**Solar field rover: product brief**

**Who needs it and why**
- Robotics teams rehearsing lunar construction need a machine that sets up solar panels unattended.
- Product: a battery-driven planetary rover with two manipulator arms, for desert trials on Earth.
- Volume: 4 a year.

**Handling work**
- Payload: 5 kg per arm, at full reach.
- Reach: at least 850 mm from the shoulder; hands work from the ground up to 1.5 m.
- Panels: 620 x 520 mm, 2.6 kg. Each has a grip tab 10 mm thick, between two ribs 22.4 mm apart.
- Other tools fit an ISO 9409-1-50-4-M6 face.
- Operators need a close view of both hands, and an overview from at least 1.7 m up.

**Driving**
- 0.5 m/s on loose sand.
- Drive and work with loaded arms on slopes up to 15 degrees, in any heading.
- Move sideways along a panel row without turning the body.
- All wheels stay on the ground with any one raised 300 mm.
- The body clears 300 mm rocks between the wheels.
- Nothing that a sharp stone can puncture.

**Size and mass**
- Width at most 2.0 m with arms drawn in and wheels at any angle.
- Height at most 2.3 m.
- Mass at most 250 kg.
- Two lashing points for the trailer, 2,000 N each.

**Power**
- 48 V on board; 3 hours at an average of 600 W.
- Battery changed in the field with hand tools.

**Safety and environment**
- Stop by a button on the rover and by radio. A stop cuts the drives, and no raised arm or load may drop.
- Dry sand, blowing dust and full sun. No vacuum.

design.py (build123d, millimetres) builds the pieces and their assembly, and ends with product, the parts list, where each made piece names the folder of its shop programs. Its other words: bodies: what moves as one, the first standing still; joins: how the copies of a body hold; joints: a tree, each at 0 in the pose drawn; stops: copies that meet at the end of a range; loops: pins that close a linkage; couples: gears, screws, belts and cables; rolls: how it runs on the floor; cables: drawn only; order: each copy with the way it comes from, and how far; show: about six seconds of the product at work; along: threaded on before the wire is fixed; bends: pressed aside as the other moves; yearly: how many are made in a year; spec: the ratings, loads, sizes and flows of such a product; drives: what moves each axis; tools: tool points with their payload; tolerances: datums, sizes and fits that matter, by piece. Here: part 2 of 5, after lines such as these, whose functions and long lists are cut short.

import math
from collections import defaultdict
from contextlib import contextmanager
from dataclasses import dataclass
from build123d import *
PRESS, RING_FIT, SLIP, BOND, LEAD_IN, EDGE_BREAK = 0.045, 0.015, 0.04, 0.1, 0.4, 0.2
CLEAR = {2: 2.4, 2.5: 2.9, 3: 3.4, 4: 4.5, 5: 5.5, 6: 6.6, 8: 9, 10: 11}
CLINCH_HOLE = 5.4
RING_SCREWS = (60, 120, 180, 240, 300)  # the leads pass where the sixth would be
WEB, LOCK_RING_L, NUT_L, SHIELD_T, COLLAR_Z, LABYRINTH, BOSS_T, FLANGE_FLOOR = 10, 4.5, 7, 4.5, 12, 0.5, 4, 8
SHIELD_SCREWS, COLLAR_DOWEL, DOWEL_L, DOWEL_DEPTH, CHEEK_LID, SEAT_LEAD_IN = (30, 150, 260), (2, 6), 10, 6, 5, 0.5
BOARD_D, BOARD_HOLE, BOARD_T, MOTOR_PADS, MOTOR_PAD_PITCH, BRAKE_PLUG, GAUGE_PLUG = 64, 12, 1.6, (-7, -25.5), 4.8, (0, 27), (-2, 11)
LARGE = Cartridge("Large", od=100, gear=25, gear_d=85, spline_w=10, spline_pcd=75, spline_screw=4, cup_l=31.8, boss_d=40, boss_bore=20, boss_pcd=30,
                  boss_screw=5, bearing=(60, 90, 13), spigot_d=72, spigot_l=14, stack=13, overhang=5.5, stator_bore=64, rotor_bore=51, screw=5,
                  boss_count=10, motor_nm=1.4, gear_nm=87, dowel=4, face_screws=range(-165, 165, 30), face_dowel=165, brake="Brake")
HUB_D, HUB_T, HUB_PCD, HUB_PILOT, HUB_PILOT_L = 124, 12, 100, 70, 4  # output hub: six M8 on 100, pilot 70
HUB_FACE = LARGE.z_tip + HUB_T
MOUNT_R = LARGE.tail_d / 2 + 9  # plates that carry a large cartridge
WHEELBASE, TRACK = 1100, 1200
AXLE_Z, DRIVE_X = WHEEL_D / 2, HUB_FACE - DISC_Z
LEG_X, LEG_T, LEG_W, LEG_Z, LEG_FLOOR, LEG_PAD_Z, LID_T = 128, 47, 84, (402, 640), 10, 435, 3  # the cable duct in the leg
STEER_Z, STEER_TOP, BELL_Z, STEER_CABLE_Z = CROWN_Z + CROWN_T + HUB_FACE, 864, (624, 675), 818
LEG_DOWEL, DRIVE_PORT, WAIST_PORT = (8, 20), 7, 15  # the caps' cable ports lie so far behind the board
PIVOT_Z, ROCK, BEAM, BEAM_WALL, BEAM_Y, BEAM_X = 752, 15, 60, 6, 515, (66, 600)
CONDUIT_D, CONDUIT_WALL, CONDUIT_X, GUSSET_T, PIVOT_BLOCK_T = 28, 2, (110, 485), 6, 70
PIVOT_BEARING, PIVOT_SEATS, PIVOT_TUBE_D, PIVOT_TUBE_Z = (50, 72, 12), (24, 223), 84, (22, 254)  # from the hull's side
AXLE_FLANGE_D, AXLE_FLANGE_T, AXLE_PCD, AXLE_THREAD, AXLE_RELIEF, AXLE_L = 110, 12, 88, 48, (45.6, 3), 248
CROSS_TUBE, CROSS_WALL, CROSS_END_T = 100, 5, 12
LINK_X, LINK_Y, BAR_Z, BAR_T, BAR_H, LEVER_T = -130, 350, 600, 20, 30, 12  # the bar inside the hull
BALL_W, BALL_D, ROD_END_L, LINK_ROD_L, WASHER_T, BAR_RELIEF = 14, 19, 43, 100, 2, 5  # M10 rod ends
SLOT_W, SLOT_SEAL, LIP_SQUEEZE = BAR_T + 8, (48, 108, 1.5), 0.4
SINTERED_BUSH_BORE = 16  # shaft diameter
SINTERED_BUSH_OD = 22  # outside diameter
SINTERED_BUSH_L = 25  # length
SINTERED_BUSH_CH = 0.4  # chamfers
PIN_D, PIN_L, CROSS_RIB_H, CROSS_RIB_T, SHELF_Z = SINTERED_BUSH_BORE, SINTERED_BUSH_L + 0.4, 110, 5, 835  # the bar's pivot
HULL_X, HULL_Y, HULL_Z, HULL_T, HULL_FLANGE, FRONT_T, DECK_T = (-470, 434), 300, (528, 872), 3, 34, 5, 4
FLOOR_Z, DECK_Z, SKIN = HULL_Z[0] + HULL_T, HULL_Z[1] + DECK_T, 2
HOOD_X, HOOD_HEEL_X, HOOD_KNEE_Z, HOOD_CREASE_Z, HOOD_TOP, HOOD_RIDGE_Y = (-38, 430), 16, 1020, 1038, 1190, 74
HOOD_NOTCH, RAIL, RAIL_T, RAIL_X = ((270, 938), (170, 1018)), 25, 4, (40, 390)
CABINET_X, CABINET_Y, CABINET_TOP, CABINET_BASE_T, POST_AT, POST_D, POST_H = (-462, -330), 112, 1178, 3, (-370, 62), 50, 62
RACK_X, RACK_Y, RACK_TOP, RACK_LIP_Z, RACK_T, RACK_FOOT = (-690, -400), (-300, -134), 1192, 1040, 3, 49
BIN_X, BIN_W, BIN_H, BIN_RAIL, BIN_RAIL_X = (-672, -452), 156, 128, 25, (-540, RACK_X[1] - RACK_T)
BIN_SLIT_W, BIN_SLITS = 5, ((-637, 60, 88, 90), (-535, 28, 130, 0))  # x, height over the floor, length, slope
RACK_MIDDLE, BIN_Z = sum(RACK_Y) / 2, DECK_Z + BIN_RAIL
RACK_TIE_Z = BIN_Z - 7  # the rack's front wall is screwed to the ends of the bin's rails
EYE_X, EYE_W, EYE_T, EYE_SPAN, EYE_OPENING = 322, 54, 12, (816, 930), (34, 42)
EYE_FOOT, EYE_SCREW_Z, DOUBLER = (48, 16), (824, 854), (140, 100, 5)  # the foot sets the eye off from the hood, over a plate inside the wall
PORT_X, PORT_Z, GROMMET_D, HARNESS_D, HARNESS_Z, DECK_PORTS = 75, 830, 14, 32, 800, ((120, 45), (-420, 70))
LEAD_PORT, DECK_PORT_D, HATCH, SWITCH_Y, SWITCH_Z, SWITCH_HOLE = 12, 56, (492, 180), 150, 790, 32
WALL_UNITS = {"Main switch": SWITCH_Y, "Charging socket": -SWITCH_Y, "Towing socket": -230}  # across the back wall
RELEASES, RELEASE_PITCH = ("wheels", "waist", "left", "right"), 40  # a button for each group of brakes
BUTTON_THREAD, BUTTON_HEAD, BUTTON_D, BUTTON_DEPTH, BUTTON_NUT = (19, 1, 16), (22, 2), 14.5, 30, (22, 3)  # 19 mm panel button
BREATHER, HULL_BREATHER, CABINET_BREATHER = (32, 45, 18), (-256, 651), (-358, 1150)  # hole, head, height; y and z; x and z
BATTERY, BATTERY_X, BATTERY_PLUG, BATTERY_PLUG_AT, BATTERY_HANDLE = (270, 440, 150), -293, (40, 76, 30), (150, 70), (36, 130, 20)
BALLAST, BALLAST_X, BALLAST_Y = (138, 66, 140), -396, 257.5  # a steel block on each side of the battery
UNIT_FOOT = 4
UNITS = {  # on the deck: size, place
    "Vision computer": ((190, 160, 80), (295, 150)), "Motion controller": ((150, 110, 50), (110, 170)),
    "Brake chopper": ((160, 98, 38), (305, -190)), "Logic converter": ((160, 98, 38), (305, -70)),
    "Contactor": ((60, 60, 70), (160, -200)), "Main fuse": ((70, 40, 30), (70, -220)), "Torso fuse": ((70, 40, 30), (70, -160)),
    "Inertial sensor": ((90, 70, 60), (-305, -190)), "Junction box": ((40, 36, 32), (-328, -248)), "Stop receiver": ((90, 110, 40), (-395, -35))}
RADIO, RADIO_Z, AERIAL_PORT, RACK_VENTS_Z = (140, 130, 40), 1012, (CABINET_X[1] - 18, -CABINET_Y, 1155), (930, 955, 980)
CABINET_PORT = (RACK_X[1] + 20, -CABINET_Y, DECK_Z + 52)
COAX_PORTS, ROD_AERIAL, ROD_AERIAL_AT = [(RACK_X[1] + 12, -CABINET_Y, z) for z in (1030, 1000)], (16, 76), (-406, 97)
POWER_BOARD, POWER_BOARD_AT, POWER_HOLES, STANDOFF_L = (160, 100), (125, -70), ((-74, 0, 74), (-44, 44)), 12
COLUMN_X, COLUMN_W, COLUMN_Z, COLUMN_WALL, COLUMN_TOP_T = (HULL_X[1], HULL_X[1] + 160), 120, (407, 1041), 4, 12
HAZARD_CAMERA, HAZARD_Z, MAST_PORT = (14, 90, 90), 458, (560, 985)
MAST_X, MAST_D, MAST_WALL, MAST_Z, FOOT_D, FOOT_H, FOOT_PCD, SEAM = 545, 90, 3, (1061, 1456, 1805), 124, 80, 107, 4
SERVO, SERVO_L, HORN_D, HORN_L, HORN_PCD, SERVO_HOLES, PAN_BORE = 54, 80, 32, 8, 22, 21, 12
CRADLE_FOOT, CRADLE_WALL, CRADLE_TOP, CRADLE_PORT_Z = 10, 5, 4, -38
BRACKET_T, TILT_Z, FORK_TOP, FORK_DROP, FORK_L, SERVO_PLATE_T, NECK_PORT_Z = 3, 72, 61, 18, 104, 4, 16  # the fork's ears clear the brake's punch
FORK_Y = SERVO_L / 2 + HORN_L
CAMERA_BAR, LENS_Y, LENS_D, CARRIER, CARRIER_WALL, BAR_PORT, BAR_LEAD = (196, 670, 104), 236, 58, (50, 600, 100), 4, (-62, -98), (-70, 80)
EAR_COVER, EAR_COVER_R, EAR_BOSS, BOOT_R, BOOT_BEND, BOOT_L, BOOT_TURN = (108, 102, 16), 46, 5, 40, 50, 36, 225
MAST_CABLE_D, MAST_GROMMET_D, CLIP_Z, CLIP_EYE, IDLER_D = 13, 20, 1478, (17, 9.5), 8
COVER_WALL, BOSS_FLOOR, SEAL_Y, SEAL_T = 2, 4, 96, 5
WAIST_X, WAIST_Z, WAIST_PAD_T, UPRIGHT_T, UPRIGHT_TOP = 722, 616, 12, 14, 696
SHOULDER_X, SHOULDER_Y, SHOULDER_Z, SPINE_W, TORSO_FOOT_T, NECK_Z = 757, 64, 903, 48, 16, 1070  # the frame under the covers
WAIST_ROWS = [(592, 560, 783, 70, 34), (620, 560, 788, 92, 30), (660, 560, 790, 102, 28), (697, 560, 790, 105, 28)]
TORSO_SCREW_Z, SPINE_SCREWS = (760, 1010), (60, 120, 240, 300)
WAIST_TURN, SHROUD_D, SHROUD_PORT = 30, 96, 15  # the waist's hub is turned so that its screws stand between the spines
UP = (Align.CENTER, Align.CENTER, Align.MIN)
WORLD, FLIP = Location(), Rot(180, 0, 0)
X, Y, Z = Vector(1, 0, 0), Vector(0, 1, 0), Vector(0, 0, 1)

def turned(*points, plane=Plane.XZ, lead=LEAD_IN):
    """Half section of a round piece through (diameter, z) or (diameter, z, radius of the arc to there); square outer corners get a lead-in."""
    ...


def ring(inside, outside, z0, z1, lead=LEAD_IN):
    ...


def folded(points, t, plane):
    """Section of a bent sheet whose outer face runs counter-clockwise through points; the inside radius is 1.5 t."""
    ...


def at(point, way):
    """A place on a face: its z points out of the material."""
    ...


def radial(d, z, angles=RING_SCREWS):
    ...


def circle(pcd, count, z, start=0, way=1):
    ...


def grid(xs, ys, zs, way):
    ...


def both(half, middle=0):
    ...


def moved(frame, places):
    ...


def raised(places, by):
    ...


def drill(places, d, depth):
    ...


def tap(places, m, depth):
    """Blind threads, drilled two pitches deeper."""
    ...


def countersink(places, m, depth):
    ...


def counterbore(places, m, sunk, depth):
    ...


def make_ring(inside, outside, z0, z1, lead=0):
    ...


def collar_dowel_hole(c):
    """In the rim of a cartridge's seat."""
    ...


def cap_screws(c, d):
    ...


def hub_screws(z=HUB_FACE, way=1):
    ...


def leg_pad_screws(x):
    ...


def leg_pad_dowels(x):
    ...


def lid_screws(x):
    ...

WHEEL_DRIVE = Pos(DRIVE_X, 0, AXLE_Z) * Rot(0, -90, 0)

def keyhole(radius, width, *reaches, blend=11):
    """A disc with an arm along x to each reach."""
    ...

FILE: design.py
def make_leg_lid():
    with BuildPart() as lid:
        with BuildSketch(Plane.YZ.offset(LEG_X + LEG_T)), Locations((0, sum(LEG_Z) / 2)):
            RectangleRounded(LEG_W, LEG_Z[1] - LEG_Z[0], 6)
        extrude(amount=LID_T)
        drill(lid_screws(LEG_X + LEG_T + LID_T), CLEAR[4], LID_T)
    return lid.part


def seat_lead_in(d, z, way):
    with Locations(at((0, 0, z), way)):
        Cone(d / 2 - SEAT_LEAD_IN, d / 2 + SEAT_LEAD_IN, 2 * SEAT_LEAD_IN, align=(Align.CENTER, Align.CENTER, Align.MAX), mode=Mode.SUBTRACT)


def mount_bore(angles=RING_SCREWS):
    """The seat of a large cartridge in a plate, with its radial screws."""
    drill([Pos(0, 0, COLLAR_Z)], LARGE.tail_d, 2 * COLLAR_Z)
    seat_lead_in(LARGE.tail_d, COLLAR_Z, Z)
    collar_dowel_hole(LARGE)
    countersink(radial(2 * MOUNT_R, 0, angles), LARGE.screw, 11)


def make_wheel_bracket():
    pad, rise = LEG_PAD_Z - AXLE_Z, LEG_X - DRIVE_X
    with BuildPart() as bracket:
        extrude(keyhole(MOUNT_R, 54, pad + 24), COLLAR_Z, both=True)
        with BuildSketch(), Locations((pad, 0)):
            Rectangle(48, 54)
        extrude(amount=-rise)
        mount_bore()
        tap([WHEEL_DRIVE.inverse() * p * FLIP for p in leg_pad_screws(LEG_X)], 8, 15)
        drill(moved(WHEEL_DRIVE.inverse(), leg_pad_dowels(LEG_X)), LEG_DOWEL[0], LEG_DOWEL[1] - LEG_FLOOR + 4)
    return bracket.part


def cap_port(behind):
    return radial(LARGE.od, LARGE.z_board - behind, [0])[0]


def make_drive_cap(behind=DRIVE_PORT, port=GROMMET_D):
    c, end = LARGE, LARGE.z_board - behind - port / 2 - 2
    with BuildPart() as cap:
        revolve(turned((0, end - 2), (c.od - 10, end - 2), (c.od, end + 3, 5), (c.od, -COLLAR_Z), (c.tail_d + 0.1, -COLLAR_Z), (c.tail_d + 0.1, end), (0, end)), Axis.Z)
        countersink(cap_screws(c, c.od), 2.5, 6)
        drill([cap_port(behind)], port, 7)
    return cap.part


def steering_cap_screws(d):
    return radial(d, STEER_Z - STEER_TOP + 8, (60, 180, 300))


def make_steering_housing():
    """In its cartridge's frame: z points down."""
    c, top, (lip, bell) = LARGE, STEER_Z - STEER_TOP, [STEER_Z - z for z in BELL_Z]
    with BuildPart() as housing:
        revolve(turned((c.od, top), (c.od, bell), (HUB_D - 6, bell), (HUB_D, bell + 3), (HUB_D, lip), (HUB_D - 7, lip), (HUB_D - 7, COLLAR_Z),
                       (c.tail_d, COLLAR_Z), (c.tail_d, c.z_end), (c.tail_d + 1, c.z_end), (c.tail_d + 1, top)), Axis.Z)
        countersink(radial(c.od, 0), c.screw, 6)
        countersink(steering_cap_screws(c.od), 3, 6)
        collar_dowel_hole(c)
        drill(radial(c.od, STEER_Z - STEER_CABLE_Z, [0]), GROMMET_D, 8)
    return housing.part


def make_steering_cap():
    top, plug = STEER_Z - STEER_TOP, LARGE.tail_d + 0.9
    with BuildPart() as cap:
        revolve(turned((0, top - 7), (LARGE.od, top - 7), (LARGE.od + 4, top - 5), (LARGE.od + 4, top), (plug, top), (plug, top + 14), (plug - 12, top + 14),
                       (plug - 12, top - 3), (0, top - 3)), Axis.Z)
        drill(steering_cap_screws(plug), 3, 8)
    return cap.part


def make_grommet(hole, cable_d):
    with BuildPart() as grommet:
        revolve(turned((cable_d, -4), (hole, -4), (hole, 0), (hole + 6, 0), (hole + 6, 3), (cable_d + 3, 10), (cable_d, 10), lead=0), Axis.Z)
    return grommet.part


def make_blind_plug():
    with BuildPart() as plug:
        revolve(turned((0, -3), (LEAD_PORT, -3), (LEAD_PORT, 0), (LEAD_PORT + 4, 0), (LEAD_PORT + 2, 1.5), (0, 1.5)), Axis.Z)
    return plug.part


def make_breather():
    hole, head, height = BREATHER
    with BuildPart() as breather:
        revolve(turned((0, 10), (hole - 6, 10), (hole - 6, -8), (hole, -8), (hole, 0), (head, 0), (head, height - 4), (head - 8, height, 4), (0, height)), Axis.Z)
        drill(radial(head, 6, range(0, 360, 60)), 5, 11)  # over a dust membrane
    return breather.part


# ================================================================ rocker and differential
def box_section(w, h, wall, plane):
    with BuildSketch(plane) as section:
        RectangleRounded(w, h, wall + 1)
        RectangleRounded(w - 2 * wall, h - 2 * wall, 1, mode=Mode.SUBTRACT)
    return section.sketch


def make_beam():
    with BuildPart() as beam:
        extrude(box_section(BEAM, BEAM, BEAM_WALL, Plane.YZ.offset(BEAM_X[0])), BEAM_X[1] - BEAM_X[0])
    return beam.part


def make_beam_plug():
    with BuildPart() as plug:
        with BuildSketch():
            RectangleRounded(BEAM, BEAM, BEAM_WALL + 1)
        extrude(amount=4)
        extrude(box_section(BEAM - 2 * BEAM_WALL, BEAM - 2 * BEAM_WALL, 2, Plane.XY), -16)
    return plug.part


def make_conduit():
    return make_ring(CONDUIT_D - 2 * CONDUIT_WALL, CONDUIT_D, *CONDUIT_X)


def make_gusset():
    """Round the steering housing at the origin; x toward the beam."""
    with BuildPart() as gusset:
        with BuildSketch():
            with Locations((TRACK / 2 - BEAM_Y - 19, 0)):
                RectangleRounded(84, 96, 4)
            Circle(LARGE.od / 2, mode=Mode.SUBTRACT)
        extrude(amount=GUSSET_T)
    return gusset.part


def make_pivot_block():
    """Both beams are butt-welded to its flanks."""
    half = [(30, -60), (BEAM_X[0], -40), (BEAM_X[0], 66)]
    with BuildPart() as block:
        with BuildSketch(Plane.XZ) as outline:
            Polygon(*half, *[(-x, z) for x, z in half[::-1]], align=None)
            fillet(outline.vertices(), 16)
            Circle(PIVOT_TUBE_D / 2 + 0.1, mode=Mode.SUBTRACT)
        extrude(amount=PIVOT_BLOCK_T / 2, both=True)
    return block.part


def make_pivot_tube():
    (inner, outer), seat, shoulders = PIVOT_TUBE_Z, PIVOT_BEARING[1] - RING_FIT, (PIVOT_SEATS[0] + PIVOT_BEARING[2], PIVOT_SEATS[1])
    with BuildPart() as tube:
        revolve(turned((seat, inner), (PIVOT_TUBE_D, inner), (PIVOT_TUBE_D, outer), (seat, outer), (seat, shoulders[1]), (seat - 5, shoulders[1]),
                       (seat - 5, shoulders[0]), (seat, shoulders[0])), Axis.Z)
    return tube.part


def make_pivot_cap():
    plug = PIVOT_BEARING[1] - RING_FIT + 2 * PRESS
    with BuildPart() as cap:
        revolve(turned((0, -5), (plug, -5), (plug, 0), (PIVOT_TUBE_D, 0), (PIVOT_TUBE_D, 3), (0, 3)), Axis.Z)
    return cap.part


def make_stub_axle():
    seat, (inner, outer), width = PIVOT_BEARING[0] - 0.01, PIVOT_SEATS, PIVOT_BEARING[2]
    shoulder, (neck, relief) = outer + width - 1, AXLE_RELIEF
    with BuildPart() as axle:
        revolve(turned((0, 0), (AXLE_FLANGE_D, 0), (AXLE_FLANGE_D, AXLE_FLANGE_T), (seat + 13, AXLE_FLANGE_T), (seat + 5, AXLE_FLANGE_T + 4, -4), (seat + 5, inner),
                       (seat, inner), (seat, shoulder), (neck, shoulder), (neck, shoulder + relief), (AXLE_THREAD, shoulder + relief), (AXLE_THREAD, AXLE_L), (0, AXLE_L)), Axis.Z)
        drill(circle(AXLE_PCD, 6, AXLE_FLANGE_T), CLEAR[8], AXLE_FLANGE_T)
    return axle.part


def make_axle_nut():
    with BuildPart() as nut:
        revolve(turned((AXLE_THREAD, 0), (55, 0), (60, 2.5), (60, 11), (AXLE_THREAD, 11)), Axis.Z)
        drill(circle(54, 4, 11), 3.2, 4)
    return nut.part


def make_cross_tube():
    return make_ring(CROSS_TUBE - 2 * CROSS_WALL, CROSS_TUBE, *both(HULL_Y - HULL_T - CROSS_END_T))


def make_cross_tube_end():
    with BuildPart() as end:
        revolve(ring(20, AXLE_FLANGE_D + 6, -CROSS_END_T, 0, 0), Axis.Z)
        drill(circle(AXLE_PCD, 6, 0), 8, CROSS_END_T)
    return end.part


def teardrop(radius, reach, tail):
    """Two circles, reach apart along x, joined by their tangents."""
    lean = (radius - tail) / reach
    out = Vector(lean, math.sqrt(1 - lean ** 2))
    a, b = out * radius, Vector(reach, 0) + out * tail
    return Face(Wire([Edge.make_three_point_arc(a, (-radius, 0), (a.X, -a.Y)), Edge.make_line((a.X, -a.Y), (b.X, -b.Y)),
                      Edge.make_three_point_arc((b.X, -b.Y), (reach + tail, 0), b), Edge.make_line(b, a)]))


def make_rocker_lever():
    with BuildPart() as lever:
        extrude(teardrop(PIVOT_TUBE_D / 2 + 12, -LINK_X, 16), LEVER_T / 2, both=True)
        Hole(PIVOT_TUBE_D / 2 + 0.1)
        drill([Pos(-LINK_X, 0, LEVER_T / 2)], 10, LEVER_T)
    return lever.part


def make_differential_bar():
    """Its ends are relieved for the rod ends' shanks."""
    end, face = LINK_Y - BALL_W / 2 - WASHER_T, BAR_H / 2 - BAR_RELIEF
    with BuildPart() as bar:
        with BuildSketch(Plane.YZ):
            half = [(0, -BAR_H), (HULL_Y - 40, -BAR_H / 2), (end - BAR_RELIEF, -BAR_H / 2), (end, -face), (end, face), (end - BAR_RELIEF, BAR_H / 2),
                    (HULL_Y - 40, BAR_H / 2)]
            Polygon(*half, *[(-y, -z) for y, z in half], align=None)
        extrude(amount=BAR_T / 2, both=True)
        drill([at((BAR_T / 2, 0, 0), X)], SINTERED_BUSH_OD, BAR_T)  # H7: the bush is sold oversize
        tap([at((0, s * end, 0), Y * s) for s in (1, -1)], 10, 19)
    return bar.part


def make_cross_rib():
    """From side to side of the hull: two carry the differential's pin, the third backs the front wall behind the column."""
    with BuildPart() as rib:
        with BuildSketch(), Locations((0, FLOOR_Z - BAR_Z + CROSS_RIB_H / 2)):
            RectangleRounded(2 * (HULL_Y - HULL_T), CROSS_RIB_H, 2 * HULL_T)
        extrude(amount=CROSS_RIB_T / 2, both=True)
        Hole(CLEAR[8] / 2)
    return rib.part


def make_sintered_bush_bush():
    with BuildPart() as bush:
        Cylinder(SINTERED_BUSH_OD / 2, SINTERED_BUSH_L, align=(Align.CENTER, Align.CENTER, Align.MIN))
        Cylinder(SINTERED_BUSH_BORE / 2, 3 * SINTERED_BUSH_L, mode=Mode.SUBTRACT)
        chamfer(bush.edges().filter_by(GeomType.CIRCLE), SINTERED_BUSH_CH)
    return bush.part


def make_pivot_pin():
    with BuildPart() as pin:
        Cylinder((PIN_D - SLIP) / 2, PIN_L)
        chamfer(pin.edges().filter_by(GeomType.CIRCLE), LEAD_IN)
        Hole(4)  # M8
    return pin.part


def make_rod_end_body():
    with BuildPart() as body:
        Cylinder(13, 10, rotation=(90, 0, 0))
        revolve(turned((0, 10), (10, 10), (15, 16), (15, ROD_END_L), (0, ROD_END_L)), Axis.Z)
        with BuildSketch(Plane.XY.offset(ROD_END_L)):
            RegularPolygon(8.5, 6, major_radius=False)
        extrude(amount=-6.5)
        Sphere(BALL_D / 2 + 0.03, rotation=(90, 0, 0), mode=Mode.SUBTRACT)
        drill([Pos(0, 0, ROD_END_L)], 10, 20)
    return body.part


def make_rod_end_ball():
    flat = math.sqrt(BALL_D ** 2 - BALL_W ** 2)
    with BuildPart() as ball:
        revolve(turned((10.1, -BALL_W / 2), (flat, -BALL_W / 2), (flat, BALL_W / 2, BALL_D / 2), (10.1, BALL_W / 2), plane=Plane.XY, lead=0), Axis.Y)
    return ball.part


def make_hexagon(across, bore, length):
    with BuildPart() as nut:
        with BuildSketch():
            RegularPolygon(across / 2, 6, major_radius=False)
            Circle(bore / 2, mode=Mode.SUBTRACT)
        extrude(amount=length)
    return nut.part


def bar_slot():
    """Lower and upper end of the slots in the hull, on which the differential bar stops."""
    rod, swing = PIVOT_Z - BAR_Z, math.radians(ROCK)
    lift = -LINK_X * math.sin(swing) + rod - math.sqrt(rod ** 2 - (LINK_X * (1 - math.cos(swing))) ** 2)
    tilt = math.asin(lift / LINK_Y)
    return both(round(HULL_Y * math.tan(tilt) + BAR_H / 2 / math.cos(tilt) + 0.05, 1), BAR_Z)


def make_slot_seal():
    """A rubber sheet over a slot in the hull: the bar parts its two lips."""
    low, high = bar_slot()
    with BuildPart() as seal:
        with BuildSketch():
            RectangleRounded(*SLOT_SEAL[:2], 6)
            Rectangle(BAR_T - 2 * LIP_SQUEEZE, BAR_H - 2 * LIP_SQUEEZE, mode=Mode.SUBTRACT)
            Rectangle(0.6, high - low, mode=Mode.SUBTRACT)
            with GridLocations(0, high - low, 1, 2):
                Rectangle(SLOT_W, 0.6, mode=Mode.SUBTRACT)
        extrude(amount=SLOT_SEAL[2])
    return seal.part


# ================================================================ hull, hood and rear units, in the rover's frame
def side_frame(side, y=HULL_Y):
    return Pos(0, side * y, PIVOT_Z) * Rot(-90 * side, 0, 0)


def on_sides(xs, y, zs):
    return grid(xs, [y], zs, Y) + grid(xs, [-y], zs, -Y)


def deck_screws(z):
    return grid((-335, -230, -110, 28, 402), both(HULL_Y - 22), [z], Z)


def hull_ports():
    return on_sides(both(PORT_X), HULL_Y, [PORT_Z])


def eye_frame(side):
    return Pos(EYE_X, side * HULL_Y) * Rot(0, 0, 90 - 90 * side)


def eye_screws(y):
    return grid(both(14), [y], EYE_SCREW_Z, Y)


def hatch_screws(x):
    top = HULL_Z[0] + HATCH[1]
    return grid([x], both(HATCH[0] / 2 - 10), (HULL_Z[0] + 30, top - 40), -X) + grid([x], both(110), [top - 9], -X)


def switch_frame(y, x=HULL_X[0] + HULL_T):
    return Pos(x, y, SWITCH_Z) * Rot(0, -90, 0)


def release_buttons(x=HULL_X[0]):
    return [switch_frame(RELEASE_PITCH * ((len(RELEASES) - 1) / 2 - k), x) for k in range(len(RELEASES))]


def switch_screws(z):
    return grid([0], both(24), [z], Z)


def unit_screws(size, z=0, way=-Z):
    return grid(both(size[0] / 2 - 10), both(size[1] / 2 - 10) if size[1] > 70 else [0], [z], way)


def make_hull_tub():
    (low, high), lip, slot = HULL_Z, HULL_Y - HULL_FLANGE, bar_slot()
    with BuildPart() as tub:
        extrude(folded([(-lip, high), (-HULL_Y, high), (-HULL_Y, low), (HULL_Y, low), (HULL_Y, high), (lip, high)], HULL_T, Plane.YZ.offset(HULL_X[0])),
                HULL_X[1] - HULL_X[0], X)
        with BuildSketch(Plane.XZ), Locations((LINK_X, BAR_Z)):
            RectangleRounded(SLOT_W, slot[1] - slot[0], 3)
        extrude(amount=HULL_Y, both=True, mode=Mode.SUBTRACT)
        for side in (1, -1):
            drill(moved(side_frame(side), circle(AXLE_PCD, 6, 0)), CLEAR[8], HULL_T)
            drill(moved(eye_frame(side), eye_screws(0)), CLEAR[6], HULL_T)
        drill(deck_screws(high), CLINCH_HOLE, HULL_T)
        drill(hull_ports(), GROMMET_D, HULL_T)
        drill([rail_frame(side) * p for side in (1, -1) for p in rail_screws(-DECK_T)] + rack_screws(high)[:1], CLEAR[5], HULL_T)  # screw tips
        drill(moved(Pos(BATTERY_X, 0, low), unit_screws(BATTERY)), CLEAR[6], HULL_T)
        drill([Pos(BALLAST_X, y, low) * p for y in both(BALLAST_Y) for p in unit_screws(BALLAST)], CLEAR[8], HULL_T)
    return tub.part


def hull_section():
    with BuildSketch(Plane.YZ) as section:
        with Locations((0, sum(HULL_Z) / 2)):
            RectangleRounded(2 * (HULL_Y - HULL_T), HULL_Z[1] - HULL_Z[0] - 2 * HULL_T, 2 * HULL_T)
        with Locations((0, HULL_Z[1] - HULL_T)):
            Rectangle(2 * (HULL_Y - HULL_FLANGE - 1), 2 * HULL_T)
    return section.sketch


def make_hull_front():
    with BuildPart() as wall:
        extrude(hull_section(), FRONT_T)
        drill([at((FRONT_T, 0, HARNESS_Z), X)], HARNESS_D, FRONT_T)
        drill([at((FRONT_T, *HULL_BREATHER), X)], BREATHER[0], FRONT_T)
    return wall.part


def make_hull_back():
    with BuildPart() as wall:
        extrude(hull_section(), HULL_T)
        with BuildSketch(Plane.YZ), Locations((0, FLOOR_Z)):
            RectangleRounded(BATTERY[1] + 12, 2 * (BATTERY[2] + 9), 5)  # the battery slides out here
        extrude(amount=HULL_T, mode=Mode.SUBTRACT)
        drill(hatch_screws(0), 3, HULL_T)
        for y in WALL_UNITS.values():
            drill([switch_frame(y, 0)], SWITCH_HOLE, HULL_T)
            drill(moved(switch_frame(y, 0), switch_screws(0)), CLEAR[4], HULL_T)
        drill(release_buttons(0), BUTTON_THREAD[0] + 0.2, HULL_T)
    return wall.part


def make_battery_hatch():
    with BuildPart() as hatch:
        with BuildSketch(Plane.YZ), Locations((0, HULL_Z[0] + HATCH[1] / 2)):
            RectangleRounded(*HATCH, 6)
        extrude(amount=-HULL_T)
        drill(hatch_screws(-HULL_T), CLEAR[3], HULL_T)
    return hatch.part


def make_wall_unit(handle):
    """The main switch, with its handle, or a socket under its cap."""
    with BuildPart() as unit:
        with BuildSketch():
            RectangleRounded(50, 60, 4)
        extrude(amount=-45)
        Cylinder(SWITCH_HOLE / 2 - 1, 10, align=UP)
        if handle:
            Box(28, 8, 24, align=UP)
        drill(switch_screws(0), 4, 10)
    return unit.part


def make_release_button():
    (barrel, _, length), (head, height) = BUTTON_THREAD, BUTTON_HEAD
    with BuildPart() as button:
        revolve(turned((0, -BUTTON_DEPTH), (barrel - 2, -BUTTON_DEPTH), (barrel - 2, -length), (barrel, -length), (barrel, 0), (head, 0), (head, height),
                       (BUTTON_D, height), (BUTTON_D, height + 0.3), (0, height + 0.3)), Axis.Z)
    return button.part


def make_lock_nut():
    with BuildPart() as nut:
        add(make_hexagon(10, 6, 5.2))
        revolve(turned((6, 5.2), (9.4, 5.2), (8, 7), (6, 7), lead=0), Axis.Z)
    return nut.part


def make_clinch_nut():
    with BuildPart() as nut:
        revolve(turned((4, -0.9), (CLINCH_HOLE, -0.9), (CLINCH_HOLE, 0), (7.9, 0), (7.9, 2), (4, 2), lead=0), Axis.Z)
    return nut.part


def rail_frame(side):
    return Pos(sum(RAIL_X) / 2, side * (HULL_Y - SKIN), DECK_Z) * Rot(0, 0, 90 + 90 * side)


def rail_screws(z):
    return grid(both(110), [RAIL - 9], [z], Z)


def hood_screws(y):
    return on_sides([sum(RAIL_X) / 2 + x for x in (-150, 0, 150)], y, [DECK_Z + 15])


def cabinet_screws(z):
    return grid([CABINET_X[1] + 12], both(90), [z], Z) + grid([CABINET_X[0] + 20], [CABINET_Y + 12], [z], Z)


def rack_screws(z):
    return grid([RACK_X[1] + RADIO[2] + 3], both(66, RACK_MIDDLE), [z], Z)


def bin_rail_screws(z, xs=(-440, -418)):
    return grid(xs, both(36, RACK_MIDDLE), [z], Z)


def bin_screws(z):
    return bin_rail_screws(z, (-525, -480))


def rack_ties(x):
    return grid([x], [p.position.Y for p in bin_screws(0)[:2]], [RACK_TIE_Z], X)


def panel_screws(z):
    return grid([HOOD_X[1] - 24], (-200, 0, 200), [z], Z)


def power_screws(z, way=Z):
    return grid(*POWER_HOLES, [z], way)


def make_deck():
    with BuildPart() as deck:
        with BuildSketch(Plane.XY.offset(HULL_Z[1])):
            with Locations((sum(HULL_X) / 2 - 0.5, 0)):
                RectangleRounded(HULL_X[1] - HULL_X[0] - 1, 2 * HULL_Y, 4)
            with Locations(*DECK_PORTS):
                Circle(DECK_PORT_D / 2, mode=Mode.SUBTRACT)
        extrude(amount=DECK_T)
        drill(deck_screws(DECK_Z), CLEAR[4], DECK_T)
        for size, place in UNITS.values():
            drill(moved(Pos(*place, HULL_Z[1]), unit_screws(size)), 4, DECK_T)
        drill(moved(Pos(*POWER_BOARD_AT), power_screws(DECK_Z)), CLEAR[3], DECK_T)
        drill([rail_frame(side) * p for side in (1, -1) for p in rail_screws(0)] + cabinet_screws(DECK_Z) + rack_screws(DECK_Z) + panel_screws(DECK_Z)
              + bin_rail_screws(DECK_Z), 4, DECK_T)
    return deck.part


def make_lashing_eye():
    """y points away from the hull's side."""
    (low, high), (foot_h, stand_off) = EYE_SPAN, EYE_FOOT
    bar = (EYE_W - EYE_OPENING[0]) / 2
    with BuildPart() as eye:
        with BuildSketch(Plane.XZ.offset(-stand_off)):
            with Locations((0, (low + high) / 2)):
                RectangleRounded(EYE_W, high - low, 12)
            with Locations((0, high - bar - EYE_OPENING[1] / 2)):
                RectangleRounded(*EYE_OPENING, 9, mode=Mode.SUBTRACT)
        extrude(amount=-EYE_T)
        with BuildSketch(Plane.XZ), Locations((0, low + foot_h / 2)):
            RectangleRounded(EYE_W, foot_h, 12)
        extrude(amount=-stand_off)
        counterbore(eye_screws(stand_off + EYE_T), 6, 6.5, stand_off + EYE_T)
    return eye.part


def make_eye_doubler():
    """Inside the wall, slotted over the front rib."""
    length, height, t = DOUBLER
    with BuildPart() as plate:
        with BuildSketch(Plane.XZ):
            with Locations((0, EYE_SPAN[0] + EYE_FOOT[0] - height / 2)):
                RectangleRounded(length, height, 12)
            with Locations((HULL_X[1] - FRONT_T - CROSS_RIB_H / 2 - EYE_X, SHELF_Z)):
                Rectangle(CROSS_RIB_H, CROSS_RIB_T + 0.4, mode=Mode.SUBTRACT)
        extrude(amount=t / 2, both=True)
        drill(eye_screws(t / 2), CLEAR[6], t)
    return plate.part


def make_unit(size, m=4):
    """A bought box with tapped holes underneath."""
    with BuildPart() as unit:
        with BuildSketch():
            RectangleRounded(*size[:2], 4)
        extrude(amount=size[2])
        drill(unit_screws(size), m, 2.5 * m)
    return unit.part


def make_ballast():
    with BuildPart() as block:
        Box(*BALLAST, align=UP)
        chamfer(block.edges(), 1)
        tap(unit_screws(BALLAST), 8, 16)
    return block.part


def make_deck_unit(size):
    """A bought box that is screwed down from above."""
    with BuildPart() as unit:
        with BuildSketch():
            RectangleRounded(*size[:2], 4)
        extrude(amount=size[2])
        counterbore(unit_screws(size, size[2], Z), 4, size[2] - UNIT_FOOT, size[2])
    return unit.part


BATTERY_SOCKET = Pos(-BATTERY[0] / 2, *BATTERY_PLUG_AT) * Rot(0, -90, 0)


def plug_screws(z):
    return grid([0], both(BATTERY_PLUG[1] / 2 - 7), [z], Z)


def plug_nose(play):
    """One corner is cut off as a key."""
    with BuildSketch(mode=Mode.PRIVATE) as nose:
        Rectangle(22 + play, 44 + play)
        chamfer(nose.vertices().sort_by(Axis((0, 0, 0), (1, 1, 0)))[-1], 6)
    return nose.sketch


def make_battery():
    reach, width, height = BATTERY_HANDLE
    with BuildPart() as pack:
        add(make_unit(BATTERY, 6))
        with BuildSketch(Plane((-BATTERY[0] / 2, 0, BATTERY[2] / 2))):
            RectangleRounded(2 * reach, width, 16)
            RectangleRounded(2 * reach - 16, width - 16, 8, mode=Mode.SUBTRACT)
        extrude(amount=height / 2, both=True)
        extrude(BATTERY_SOCKET * plug_nose(0.4), -15, mode=Mode.SUBTRACT)
        drill(moved(BATTERY_SOCKET, plug_screws(0)), 4, 10)
    return pack.part


def make_battery_plug():
    with BuildPart() as plug:
        with BuildSketch():
            RectangleRounded(*BATTERY_PLUG[:2], 5)
        extrude(amount=BATTERY_PLUG[2])
        extrude(plug_nose(0), -14)
        counterbore(plug_screws(BATTERY_PLUG[2]), 4, BATTERY_PLUG[2] - UNIT_FOOT, BATTERY_PLUG[2])
    return plug.part


def make_power_board():
    with BuildPart() as board:
        Box(*POWER_BOARD, BOARD_T, align=UP)
        drill(power_screws(BOARD_T), 3.2, BOARD_T)
    return board.part


HOOD_OUTLINE = [(HULL_Y, DECK_Z), (HULL_Y, HOOD_CREASE_Z), (HOOD_RIDGE_Y, HOOD_TOP), (-HOOD_RIDGE_Y, HOOD_TOP), (-HULL_Y, HOOD_CREASE_Z), (-HULL_Y, DECK_Z)]


def hood_inside(x):
    with BuildSketch(Plane.YZ.offset(x)) as inside:
        Polygon((HULL_Y, DECK_Z - SKIN), *HOOD_OUTLINE[1:-1], (-HULL_Y, DECK_Z - SKIN), align=None)
        offset(amount=-SKIN, kind=Kind.INTERSECTION)
        fillet(inside.vertices().sort_by(Axis.Y)[2:], 2 * SKIN)
    return inside.sketch


def make_hood():
    with BuildPart() as hood:
        extrude(folded(HOOD_OUTLINE, SKIN, Plane.YZ.offset(HOOD_X[0])), HOOD_X[1] - HOOD_X[0], X)
        with BuildSketch(Plane.XZ):
            Polygon((HOOD_X[0], DECK_Z), (HOOD_HEEL_X, DECK_Z), (HOOD_X[0], HOOD_KNEE_Z), align=None)
        extrude(amount=HULL_Y, both=True, mode=Mode.SUBTRACT)
        drill(hood_screws(HULL_Y), CLEAR[4], SKIN)
    return hood.part


def make_hood_front():
    with BuildPart() as front:
        extrude(hood_inside(HOOD_X[1] - SKIN), SKIN, X)
        with BuildSketch(Plane.YZ.offset(HOOD_X[1])), Locations((0, DECK_Z)):
            for half, top in HOOD_NOTCH:
                RectangleRounded(2 * half, 2 * (top - DECK_Z), 3)
        extrude(amount=-SKIN, mode=Mode.SUBTRACT)
    return front.part


def make_hood_back():
    with BuildPart() as back:
        extrude(folded([(HOOD_X[0], HOOD_TOP), (HOOD_X[0], HOOD_KNEE_Z), (HOOD_HEEL_X, DECK_Z + 0.5)], SKIN, Plane.XZ), HULL_Y, both=True)
        extrude(hood_inside(HOOD_X[0] - 10), 100, X, mode=Mode.INTERSECT)
    return back.part


def make_hood_rail():
    with BuildPart() as rail:
        with BuildSketch(Plane.YZ):
            Rectangle(RAIL, RAIL_T, align=Align.MIN)
            Rectangle(RAIL_T, RAIL, align=Align.MIN)
        extrude(amount=(RAIL_X[1] - RAIL_X[0]) / 2, both=True)
        drill(rail_screws(RAIL_T), CLEAR[4], RAIL_T)
        drill(moved(rail_frame(-1).inverse(), hood_screws(HULL_Y - SKIN)[3:]), 4, RAIL_T)
    return rail.part


def make_bulkhead():
    """The black panel that closes the notch in the hood."""
    x = HOOD_X[1] - 2 * SKIN
    with BuildPart() as bulkhead:
        extrude(folded([(x - 30, DECK_Z), (x, DECK_Z), (x, HOOD_NOTCH[1][1] + 8)], SKIN, Plane.XZ), HOOD_NOTCH[0][0] + 2, both=True)
        drill(panel_screws(DECK_Z + SKIN), CLEAR[4], SKIN)
    return bulkhead.part


CABINET_VENT = at((CABINET_BREATHER[0], CABINET_Y, CABINET_BREATHER[1]), Y)

def make_cabinet_shell():
    (back, front), low = CABINET_X, DECK_Z + CABINET_BASE_T
    with BuildPart() as shell:
        extrude(folded([(back, -CABINET_Y), (front, -CABINET_Y), (front, CABINET_Y), (back, CABINET_Y)], SKIN, Plane.XY.offset(low)), CABINET_TOP - SKIN - low, Z)
        drill([at(CABINET_PORT, -Y)], GROMMET_D, SKIN)
        drill([at(port, -Y) for port in (AERIAL_PORT, *COAX_PORTS)], LEAD_PORT, SKIN)
        drill([CABINET_VENT], BREATHER[0], SKIN)
    return shell.part


def make_cabinet_back():
    low, high = DECK_Z + CABINET_BASE_T, CABINET_TOP - SKIN
    with BuildPart() as back:
        with BuildSketch(Plane.YZ.offset(CABINET_X[0])), Locations((0, (low + high) / 2)):
            Rectangle(2 * (CABINET_Y - SKIN), high - low)
        extrude(amount=SKIN)
    return back.part


AERIAL_AT = (POST_AT[0], 0)


def make_cabinet_top():
    with BuildPart() as top:
        with BuildSketch(Plane.XY.offset(CABINET_TOP - SKIN)), Locations((sum(CABINET_X) / 2, 0)):
            RectangleRounded(CABINET_X[1] - CABINET_X[0], 2 * CABINET_Y, 2.5 * SKIN)
        extrude(amount=SKIN)
        drill([Pos(*POST_AT, CABINET_TOP)], 30, SKIN)
        drill([Pos(*spot, CABINET_TOP) for spot in (AERIAL_AT, ROD_AERIAL_AT)], 12.5, SKIN)
    return top.part


def make_cabinet_base():
    length = CABINET_X[1] - CABINET_X[0]
    with BuildPart() as base:
        with BuildSketch(Plane.XY.offset(DECK_Z)), Locations((sum(CABINET_X) / 2, 0)):
            with Locations((8, 8)):
                RectangleRounded(length + 26, 2 * CABINET_Y + 26, 5)
            RectangleRounded(length - 16, 2 * CABINET_Y - 16, 5, mode=Mode.SUBTRACT)
        extrude(amount=CABINET_BASE_T)
        drill(cabinet_screws(DECK_Z + CABINET_BASE_T), CLEAR[4], CABINET_BASE_T)
    return base.part


def make_stop_post():
    with BuildPart() as post:
        revolve(turned((POST_D - 6, 0), (POST_D, 0), (POST_D, POST_H), (22, POST_H), (22, POST_H - 8), (POST_D - 6, POST_H - 8)), Axis.Z)  # M22 x 1
    return post.part


def make_stop_button():
    with BuildPart() as button:
        revolve(turned((0, -40), (20, -40), (20, -10), (22, -10), (22, 0), (29, 0), (29, 4), (18, 4), (18, 8), (32, 8), (32, 13), (22, 17), (0, 17)), Axis.Z)
    return button.part


def make_aerial():
    with BuildPart() as aerial:
        revolve(turned((0, -12), (12, -12), (12, 0), (28, 0), (28, 14), (8, 24, 10), (0, 24)), Axis.Z)
    return aerial.part


def make_rod_aerial():
    """Stands higher than hood and rack; the stud aerial covers the sector that the stop post screens."""
    d, height = ROD_AERIAL
    with BuildPart() as aerial:
        revolve(turned((0, -12), (12, -12), (12, 0), (d + 4, 0), (d + 4, 8), (d, 12), (d, height - 4), (d - 8, height, 4), (0, height)), Axis.Z)
    return aerial.part


RADIO_FRAME = Pos(RACK_X[1], RACK_MIDDLE + 8, RADIO_Z) * Rot(0, 90, 0)


def make_rack_hood():
    (back, front), foot = RACK_X, DECK_Z + RACK_T
    with BuildPart() as hood:
        extrude(folded([(front + RACK_FOOT, foot), (front, foot), (front, RACK_TOP), (back, RACK_TOP), (back, RACK_LIP_Z)], RACK_T, Plane.XZ.offset(-RACK_MIDDLE)),
                (RACK_Y[1] - RACK_Y[0]) / 2 - SKIN, both=True)
        drill(rack_screws(foot) + rack_ties(front) + moved(RADIO_FRAME, unit_screws(RADIO, -RACK_T)), CLEAR[4], RACK_T)
    return hood.part


def make_rack_side():
    """Its leg stands on the deck and braces the hood's foot."""
    back, front = RACK_X
    knee = (front - 36, RACK_LIP_Z - 36)
    with BuildPart() as side:
        with BuildSketch(Plane.XZ) as outline:
            with BuildLine():
                Polyline((back, RACK_LIP_Z), (back, RACK_TOP), (front, RACK_TOP), (front, DECK_Z + RACK_FOOT), (front + RACK_FOOT, DECK_Z + RACK_T),
                         (front + RACK_FOOT, DECK_Z), (knee[0], DECK_Z), knee)
                ThreePointArc(knee, (back + 110, RACK_LIP_Z + 18), (back, RACK_LIP_Z))
            make_face()
            fillet(outline.vertices().group_by(Axis.Y)[-1], 2.5 * RACK_T)
            with Locations(*[((front + knee[0]) / 2, z) for z in RACK_VENTS_Z]):
                SlotOverall(24, 8, rotation=-22, mode=Mode.SUBTRACT)
        extrude(amount=SKIN / 2, both=True)
    return side.part


def make_bin_rail():
    with BuildPart() as rail:
        with Locations((sum(BIN_RAIL_X) / 2, 0, DECK_Z)):
            Box(BIN_RAIL_X[1] - BIN_RAIL_X[0], BIN_RAIL, BIN_RAIL, align=UP)
        drill([Pos(p.position.X, 0, BIN_Z) for p in bin_rail_screws(0)[::2]], CLEAR[4], BIN_RAIL)
        tap([Pos(p.position.X, 0, BIN_Z) for p in bin_screws(0)[::2]], 4, 10)
        tap([at((BIN_RAIL_X[1], 0, RACK_TIE_Z), X)], 4, 8.5)
    return rail.part


def make_tool_bin():
    left, right = both(BIN_W / 2, RACK_MIDDLE)
    with BuildPart() as tray:
        extrude(folded([(left, BIN_Z + BIN_H), (left, BIN_Z), (right, BIN_Z), (right, BIN_Z + BIN_H)], SKIN, Plane.YZ.offset(BIN_X[0])), BIN_X[1] - BIN_X[0], X)
        with BuildSketch(Plane.XZ):
            with Locations((sum(BIN_X) / 2 + 12, BIN_Z + 72)):
                SlotOverall(120, 38, rotation=-12)  # hand holes
            for x, height, length, slope in BIN_SLITS:
                with Locations((x, BIN_Z + height)):
                    SlotOverall(length, BIN_SLIT_W, rotation=slope)
        extrude(amount=HULL_Y, mode=Mode.SUBTRACT)
        drill(bin_screws(BIN_Z + SKIN), CLEAR[4], SKIN)
    return tray.part


def make_bin_end():
    with BuildPart() as end:
        with BuildSketch(Plane.YZ), Locations((RACK_MIDDLE, BIN_Z + (BIN_H + SKIN) / 2)):
            RectangleRounded(BIN_W - 2 * SKIN, BIN_H - SKIN, 2 * SKIN)
        extrude(amount=SKIN)
    return end.part


# ================================================================ column, in the rover's frame, and mast, about its own axis
def waist_screws(x):
    return grid([x], both(44), (WAIST_Z + 26, UPRIGHT_TOP - 12), X)


def hazard_screws(x):
    return grid([x], both(36), [HAZARD_Z], X)


def foot_screws(z):
    return circle(FOOT_PCD, 4, z, 45)


COLUMN_L, COLUMN_MIDDLE, WAIST_PORT_Z = COLUMN_X[1] - COLUMN_X[0], sum(COLUMN_X) / 2, WAIST_Z + LARGE.z_board - WAIST_PORT
MAST_PORT_FRAME = at((MAST_PORT[0], COLUMN_W / 2, MAST_PORT[1]), Y)
CLIP_FRAME = radial(MAST_D, CLIP_Z, [-90])[0]


def make_column():
    with BuildPart() as column:
        extrude(box_section(COLUMN_L, COLUMN_W, COLUMN_WALL, Plane((COLUMN_MIDDLE, 0, COLUMN_Z[0]))), COLUMN_Z[1] - COLUMN_Z[0])
        drill([at((COLUMN_X[0], 0, HARNESS_Z), -X)], HARNESS_D, COLUMN_WALL)
        drill([at((COLUMN_X[1], 0, HAZARD_Z), X)], GROMMET_D, COLUMN_WALL)
        drill([MAST_PORT_FRAME, at((COLUMN_X[1], 0, WAIST_PORT_Z), X)], MAST_GROMMET_D, COLUMN_WALL)
        drill(hazard_screws(COLUMN_X[1]), 4, COLUMN_WALL)
    return column.part


def make_column_top():
    with BuildPart() as top:
        with BuildSketch(Plane((COLUMN_MIDDLE, 0, COLUMN_Z[1]))):
            RectangleRounded(COLUMN_L, COLUMN_W, COLUMN_WALL + 1)
        extrude(amount=COLUMN_TOP_T)
        drill(moved(Pos(MAST_X, 0), foot_screws(COLUMN_Z[1] + COLUMN_TOP_T)), 6, COLUMN_TOP_T)
    return top.part


def make_column_sole():
    with BuildPart() as sole:
        with BuildSketch(Plane((COLUMN_MIDDLE, 0, COLUMN_Z[0] - COLUMN_WALL))):
            RectangleRounded(COLUMN_L, COLUMN_W, COLUMN_WALL + 1)
            Circle(3.5, mode=Mode.SUBTRACT)  # drain
        extrude(amount=COLUMN_WALL)
    return sole.part


def make_waist_pad():
    with BuildPart() as pad:
        with BuildSketch(Plane.YZ.offset(COLUMN_X[1])), Locations((0, (WAIST_Z - COLLAR_Z + UPRIGHT_TOP) / 2)):
            RectangleRounded(COLUMN_W - 10, UPRIGHT_TOP - WAIST_Z + COLLAR_Z, 4)
        extrude(amount=WAIST_PAD_T)
        drill(waist_screws(COLUMN_X[1] + WAIST_PAD_T), 8, WAIST_PAD_T)
    return pad.part


def make_hazard_camera():
    front = COLUMN_X[1] + HAZARD_CAMERA[0]
    with BuildPart() as camera:
        with BuildSketch(Plane.YZ.offset(COLUMN_X[1])), Locations((0, HAZARD_Z)):
            RectangleRounded(*HAZARD_CAMERA[1:], 5)
        extrude(amount=HAZARD_CAMERA[0])
        drill(hazard_screws(front), CLEAR[4], HAZARD_CAMERA[0])
        drill([at((front, 0, HAZARD_Z), X)], 30, 2)
    return camera.part


def make_mast_foot():
    low = COLUMN_Z[1] + COLUMN_TOP_T
    with BuildPart() as foot:
        revolve(turned((MAST_D - 8, low), (FOOT_D, low), (FOOT_D, low + FOOT_H), (MAST_D + 2 * BOND, low + FOOT_H), (MAST_D + 2 * BOND, MAST_Z[0]),
                       (MAST_D - 8, MAST_Z[0]), lead=1), Axis.Z)
        drill(foot_screws(low + FOOT_H), CLEAR[6] + 0.4, FOOT_H)
    return foot.part


def make_lower_mast():
    return make_ring(MAST_D - 2 * MAST_WALL, MAST_D, MAST_Z[0], MAST_Z[1] - SEAM / 2)


def top_screws(d, z=0):
    return radial(d, z - 12, (0, 120, 240))


def make_upper_mast():
    with BuildPart() as tube:
        revolve(ring(MAST_D - 2 * MAST_WALL, MAST_D, MAST_Z[1] + SEAM / 2, MAST_Z[2], 0), Axis.Z)
        drill([CLIP_FRAME], CLEAR[4], MAST_WALL + 1)
        countersink(top_screws(MAST_D, MAST_Z[2]), 3, MAST_WALL + 1)
    return tube.part


MAST_PLUG_D = MAST_D - 2 * MAST_WALL - 3 * BOND


def make_mast_coupling():
    with BuildPart() as coupling:
        revolve(ring(MAST_PLUG_D - 8, MAST_PLUG_D, -45, 45), Axis.Z)
        revolve(ring(MAST_PLUG_D - 4, MAST_D + 3, -SEAM / 2, SEAM / 2), Axis.Z)
        drill([Pos(0, 0, -MAST_Z[1]) * CLIP_FRAME], 4, 9)  # the clip's screw pins it
    return coupling.part


def servo_screws(z):
    return grid(both(SERVO_HOLES), both(SERVO_HOLES), [z], Z)


def horn_screws(z):
    return circle(HORN_PCD, 4, z, 45)


def make_mast_top():
    with BuildPart() as top:
        revolve(turned((MAST_PLUG_D - 7, -24), (MAST_PLUG_D, -24), (MAST_PLUG_D, 0), (MAST_D, 0), (MAST_D, SERVO_PLATE_T), (HORN_D + 2, SERVO_PLATE_T),
                       (HORN_D + 2, 0), (MAST_PLUG_D - 7, 0)), Axis.Z)
        drill(servo_screws(SERVO_PLATE_T), CLEAR[4], SERVO_PLATE_T)
        drill(top_screws(MAST_PLUG_D), 3, 5)
    return top.part


def make_cable_clip():
    with BuildPart() as clip:
        with BuildSketch(Plane.XZ):
            with Locations((5, 1)):
                Rectangle(24, 2)
            with Locations(CLIP_EYE):
                Circle(CLIP_EYE[1])
                Circle(MAST_CABLE_D / 2 + 0.5, mode=Mode.SUBTRACT)
        extrude(amount=6, both=True)
        drill([Pos(0, 0, 2)], CLEAR[4], 2)
    return clip.part


# ================================================================ pan and tilt unit of mast and head: origin on the tilt axis
TILT_SERVO = Pos(0, SERVO_L / 2, 0) * Rot(-90, 0, 0)


def neck_screws(x):
    return grid([x], both(18), [14], X)


def cradle_screws(x):
    return grid([x], both(20), (-19, -4), X)


def servo_side_screws():
    return [TILT_SERVO.inverse() * Rot(0, 0, turn) * p for turn in (0, 180) for p in neck_screws(SERVO / 2) + cradle_screws(SERVO / 2)]


def make_servo_case(bore=0):
    with BuildPart() as case:
        with BuildSketch():
            RectangleRounded(SERVO, SERVO, 5)
        extrude(amount=-SERVO_L)
        drill([WORLD], 20.1, 10)
        drill(servo_screws(0) + servo_side_screws(), 4, 9)
        drill([at((0, 0, -SERVO_L), -Z)], *((bore, SERVO_L) if bore else (6, 12)))
    return case.part


def make_servo_horn(bore=0):
    with BuildPart() as horn:
        revolve(turned((bore, -9.9), (20, -9.9), (20, 0.5), (HORN_D, 0.5), (HORN_D, HORN_L), (bore, HORN_L)), Axis.Z)
        drill(horn_screws(HORN_L), 4, 6.5)
    return horn.part


def make_cradle():
    """A U that holds the tilt servo by both flanks; the leads come up through its foot on the pan axis."""
    inside, half, deck, knee = (SERVO + SLIP) / 2, SERVO / 2 + 1, CRADLE_FOOT - TILT_Z, CRADLE_PORT_Z - 12
    wall = SERVO / 2 + CRADLE_WALL
    side = [(20, -TILT_Z), (wall, knee - 6), (wall, CRADLE_TOP), (inside, CRADLE_TOP), (inside, knee), (17, deck)]
    with BuildPart() as cradle:
        with BuildSketch(Plane.XZ) as outline:
            Polygon(*side, *[(-x, z) for x, z in side[::-1]], align=None)
            fillet([v for v in outline.vertices() if -TILT_Z < v.Y < 0], 9)
        extrude(amount=half, both=True)
        for turn in (WORLD, Rot(0, 0, 180)):
            drill(moved(turn, cradle_screws(wall)), CLEAR[4], CRADLE_WALL)
        drill([at((wall, 0, CRADLE_PORT_Z), X)], LEAD_PORT, CRADLE_WALL)
        drill([Pos(0, 0, deck)], PAN_BORE, CRADLE_FOOT)
        drill(horn_screws(deck), CLEAR[4], CRADLE_FOOT)
    return cradle.part


def bar_screws(z):
    return grid(both(14), both(26), [z], -Z)


def head_screws(z):
    return grid((-24, 38), both(24), [z], Z)


def ear_screws(y):
    return grid(both(34), [y], [24], Y)


def make_fork():
    ear = FORK_Y + BRACKET_T
    with BuildPart() as fork:
        extrude(folded([(ear, -FORK_DROP), (ear, FORK_TOP), (-ear, FORK_TOP), (-ear, -FORK_DROP)], BRACKET_T, Plane.YZ), FORK_L / 2, both=True)
        fillet(fork.edges().filter_by(Axis.Y).group_by(Axis.Z)[0], 30)
        drill(moved(TILT_SERVO, horn_screws(HORN_L + BRACKET_T)) + bar_screws(FORK_TOP - BRACKET_T), CLEAR[4], BRACKET_T)
        drill([at((0, -ear, 0), -Y)], IDLER_D + 2, BRACKET_T)
        drill(head_screws(FORK_TOP) + ear_screws(ear) + moved(Rot(0, 0, 180), ear_screws(ear)), 3, BRACKET_T)
    return fork.part


def make_ear_cover():
    (length, height, t), ear = EAR_COVER, FORK_Y + BRACKET_T
    with BuildPart() as cover:
        for inset, mode in ((0, Mode.ADD), (COVER_WALL, Mode.SUBTRACT)):
            with BuildSketch(Plane.XZ.offset(-ear)) as outline:
                with Locations((0, FORK_TOP - 1 - height / 2)):
                    Rectangle(length - 2 * inset, height - 2 * inset)
                fillet(outline.vertices().group_by(Axis.Y)[0], EAR_COVER_R - inset)
            extrude(amount=inset - t, mode=mode)
        with Locations(*ear_screws(ear)):
            Cylinder(6, t, align=UP)
        with Locations(*ear_screws(ear + t)):
            CounterBoreHole(CLEAR[3] / 2, 3.5, t - EAR_BOSS, t)
    return cover.part


def make_idler_pin():
    grip = HORN_L + BRACKET_T + 1.2
    with BuildPart() as pin:
        revolve(turned((0, -10), (6, -10), (6, 0), (IDLER_D - 0.05, 0), (IDLER_D - 0.05, grip), (13, grip), (13, grip + 5), (0, grip + 5)), Axis.Z)
        with BuildSketch(Plane.XY.offset(grip + 5)):
            RegularPolygon(2, 6, major_radius=False)
        extrude(amount=-3, mode=Mode.SUBTRACT)
    return pin.part


def make_flanged_bush(bore, outside, length, flange):
    with BuildPart() as bush:
        revolve(turned((bore, 1 - length), (outside, 1 - length), (outside, 0), (flange, 0), (flange, 1), (bore, 1), lead=0), Axis.Z)
    return bush.part


def skin(rows, inset=0, top=0, bottom=0, ruled=False):
    """A body through rows of rounded rectangles. The room inside it is inset, and its ends are moved up by top and bottom."""
    lifts = [bottom, *[0] * (len(rows) - 2), top]
    with BuildPart(mode=Mode.PRIVATE) as body:
        for (z, back, front, half, corner), lift in zip(rows, lifts):
            with BuildSketch(Plane(((back + front) / 2, 0, z + lift))):
                RectangleRounded(front - back - 2 * inset, 2 * (half - inset), corner - inset)
        loft(ruled=ruled)
    return body.part


def make_neck_shell(rows, port_z):
    """One of two equal halves round a tilt servo."""
    outside = rows[-2][2]
    with BuildPart() as shell:
        add(skin(rows, ruled=True))
        add(skin(rows, COVER_WALL, -COVER_WALL, ruled=True), mode=Mode.SUBTRACT)
        split(bisect_by=Plane.YZ.offset(0.2))
        with Locations(*neck_screws(SERVO / 2)):
            Cylinder(6.5, outside - SERVO / 2 - 1, align=UP)
        with Locations(*neck_screws(outside)):
            CounterBoreHole(CLEAR[4] / 2, 4.3, outside - SERVO / 2 - 3, outside)
        Cylinder(HORN_D / 2 + 1, 2 * FORK_Y, rotation=(90, 0, 0), mode=Mode.SUBTRACT)
        drill([at((outside, 0, port_z), X)], LEAD_PORT, COVER_WALL)
    return shell.part


# ================================================================ camera bar: origin in the middle of its underside
def cover_screws(z):
    return grid([0], (-280, -100, 100, 280), [z], Z)


def camera_frame(y):
    return Pos(CARRIER[0] / 2, y, CAMERA_BAR[2] / 2) * Rot(0, 90, 0)


def camera_screws(z):
    return grid(both(16), [0], [z], -Z)


def make_bar_tray():
    depth, width, height = CAMERA_BAR
    with BuildPart() as tray:
        extrude(folded([(-width / 2, height - SKIN), (-width / 2, 0), (width / 2, 0), (width / 2, height - SKIN)], SKIN, Plane.YZ), depth / 2 - SKIN - 0.3, both=True)
        fillet(tray.edges().filter_by(Axis.Y).group_by(Axis.Z)[-1], 2 * SKIN)
        drill(bar_screws(0), CLEAR[4], SKIN)
        drill([at((*BAR_PORT, 0), -Z)], MAST_GROMMET_D, SKIN)
        drill([at((*BAR_LEAD, 0), -Z)], LEAD_PORT, SKIN)
    return tray.part


def make_bar_cover():
    depth, width, height = CAMERA_BAR
    with BuildPart() as cover:
        extrude(folded([(depth / 2, 0), (depth / 2, height), (-depth / 2, height), (-depth / 2, 0)], SKIN, Plane.XZ), width / 2, both=True)
        drill(grid([depth / 2], both(LENS_Y), [height / 2], X), LENS_D - 6 + 2 * BOND, SKIN)
        drill(cover_screws(height), CLEAR[4], SKIN)
    return cover.part


def make_camera_carrier():
    with BuildPart() as carrier:
        extrude(box_section(CARRIER[0], CARRIER[2], CARRIER_WALL, Plane.XZ.shift_origin((0, 0, CAMERA_BAR[2] / 2))), CARRIER[1] / 2, both=True)
        drill(bar_screws(SKIN) + cover_screws(SKIN + CARRIER[2]), 4, CARRIER_WALL)
        drill([camera_frame(y) * p for y in both(LENS_Y) for p in camera_screws(-CARRIER_WALL)], CLEAR[4], CARRIER_WALL)
        drill([camera_frame(y) * p for y in both(LENS_Y) for p in camera_screws(-CARRIER[0])], 9, CARRIER_WALL)  # for screw and driver
    return carrier.part


def make_mast_camera():
    with BuildPart() as camera:
        Box(44, 44, 34, align=UP)
        Cylinder(21, 68, align=UP)
        drill(camera_screws(0), 4, 8)
    return camera.part


def make_lens_window():
    with BuildPart() as window:
        revolve(turned((0, -SKIN), (LENS_D - 6, -SKIN), (LENS_D - 6, 0), (LENS_D, 0), (LENS_D, 3), (LENS_D - 8, 3), (LENS_D - 10, 1), (0, 1)), Axis.Z)
    return window.part


BOOT_FRAME = Pos(*BAR_PORT) * Rot(0, 0, BOOT_TURN) * FLIP
BOOT_KNEE = Pos(BOOT_R, 0) * Rot(0, BOOT_BEND, 0) * Pos(-BOOT_R, 0)


def make_cable_boot():
    """Grips the outside cable where it leaves the bar."""
    with BuildPart() as boot:
        with BuildSketch(mode=Mode.PRIVATE) as wall:
            Circle(MAST_GROMMET_D / 2)
            Circle(MAST_CABLE_D / 2, mode=Mode.SUBTRACT)
        revolve(wall.sketch, Axis((BOOT_R, 0, 0), Y), BOOT_BEND)
        extrude(BOOT_KNEE * wall.sketch, BOOT_L)
        extrude(wall.sketch, -2 * SKIN)
        revolve(ring(MAST_GROMMET_D - 2, MAST_GROMMET_D + 6, 0, 3, 0), Axis.Z)
    return boot.part


# ================================================================ waist, torso and head
WAIST = Pos(WAIST_X, 0, WAIST_Z) * Rot(0, 0, 180)
UPRIGHT_X = COLUMN_X[1] + WAIST_PAD_T


def waist_cover_screws(y):
    return on_sides([UPRIGHT_X + UPRIGHT_T / 2], y, [WAIST_Z + 46])


def spine_frame(side):
    """A shoulder cartridge: z outward, x down."""
    return Plane((SHOULDER_X, side * SHOULDER_Y, SHOULDER_Z), x_dir=-Z, z_dir=Y * side).location


def spine_screws(z, way):
    return grid(both(14, SHOULDER_X), both(SHOULDER_Y), [z], way)


def torso_screws(way, x=SPINE_W / 2):
    return grid([SHOULDER_X + way * x], both(SHOULDER_Y), TORSO_SCREW_Z, X * way)


def make_waist_bracket():
    reach = WAIST_X - UPRIGHT_X
    with BuildPart() as bracket:
        with BuildSketch() as outline:
            add(keyhole(MOUNT_R, 68, reach))
            with Locations((reach - UPRIGHT_T / 2, 0)):
                upright = Rectangle(UPRIGHT_T, COLUMN_W)
            fillet([v for v in outline.vertices() if abs(v.X - reach + UPRIGHT_T) < 0.01 and abs(v.Y) < 40], 11)
        extrude(amount=COLLAR_Z, both=True)
        extrude(upright, UPRIGHT_TOP - WAIST_Z)
        mount_bore()
        drill(moved(WAIST.inverse(), waist_screws(UPRIGHT_X + UPRIGHT_T)), CLEAR[8], UPRIGHT_T)
        tap(moved(WAIST.inverse(), waist_cover_screws(COLUMN_W / 2)), 4, 10)
    return bracket.part


def cover_bosses(places, room):
    """Pillars from a frame's faces out to a cover's wall, with the screws sunk into them."""
    with BuildPart(mode=Mode.PRIVATE) as bosses:
        with Locations(*places):
            Cylinder(7, 100, align=UP)
        add(room, mode=Mode.INTERSECT)
    return bosses.part


def boss_holes(places, m):
    with Locations(*raised(places, 100)):
        CounterBoreHole(CLEAR[m] / 2, m + 0.5, 100 - BOSS_FLOOR, 100)


def make_waist_cover():
    with BuildPart() as cover:
        add(skin(WAIST_ROWS))
        add(skin(WAIST_ROWS, COVER_WALL), mode=Mode.SUBTRACT)
        add(cover_bosses(waist_cover_screws(COLUMN_W / 2), skin(WAIST_ROWS, COVER_WALL / 2)))
        split(bisect_by=Plane.YZ.offset(COLUMN_X[1] + 6))
        boss_holes(waist_cover_screws(COLUMN_W / 2), 4)
    return cover.part


def waist_hub_screws():
    return moved(WAIST * Rot(0, 0, WAIST_TURN), hub_screws(HUB_FACE + TORSO_FOOT_T))


def sole_screws(z):
    return grid((WAIST_X - 46, WAIST_X - 4), both(SHOULDER_Y + 3), [z], Z)
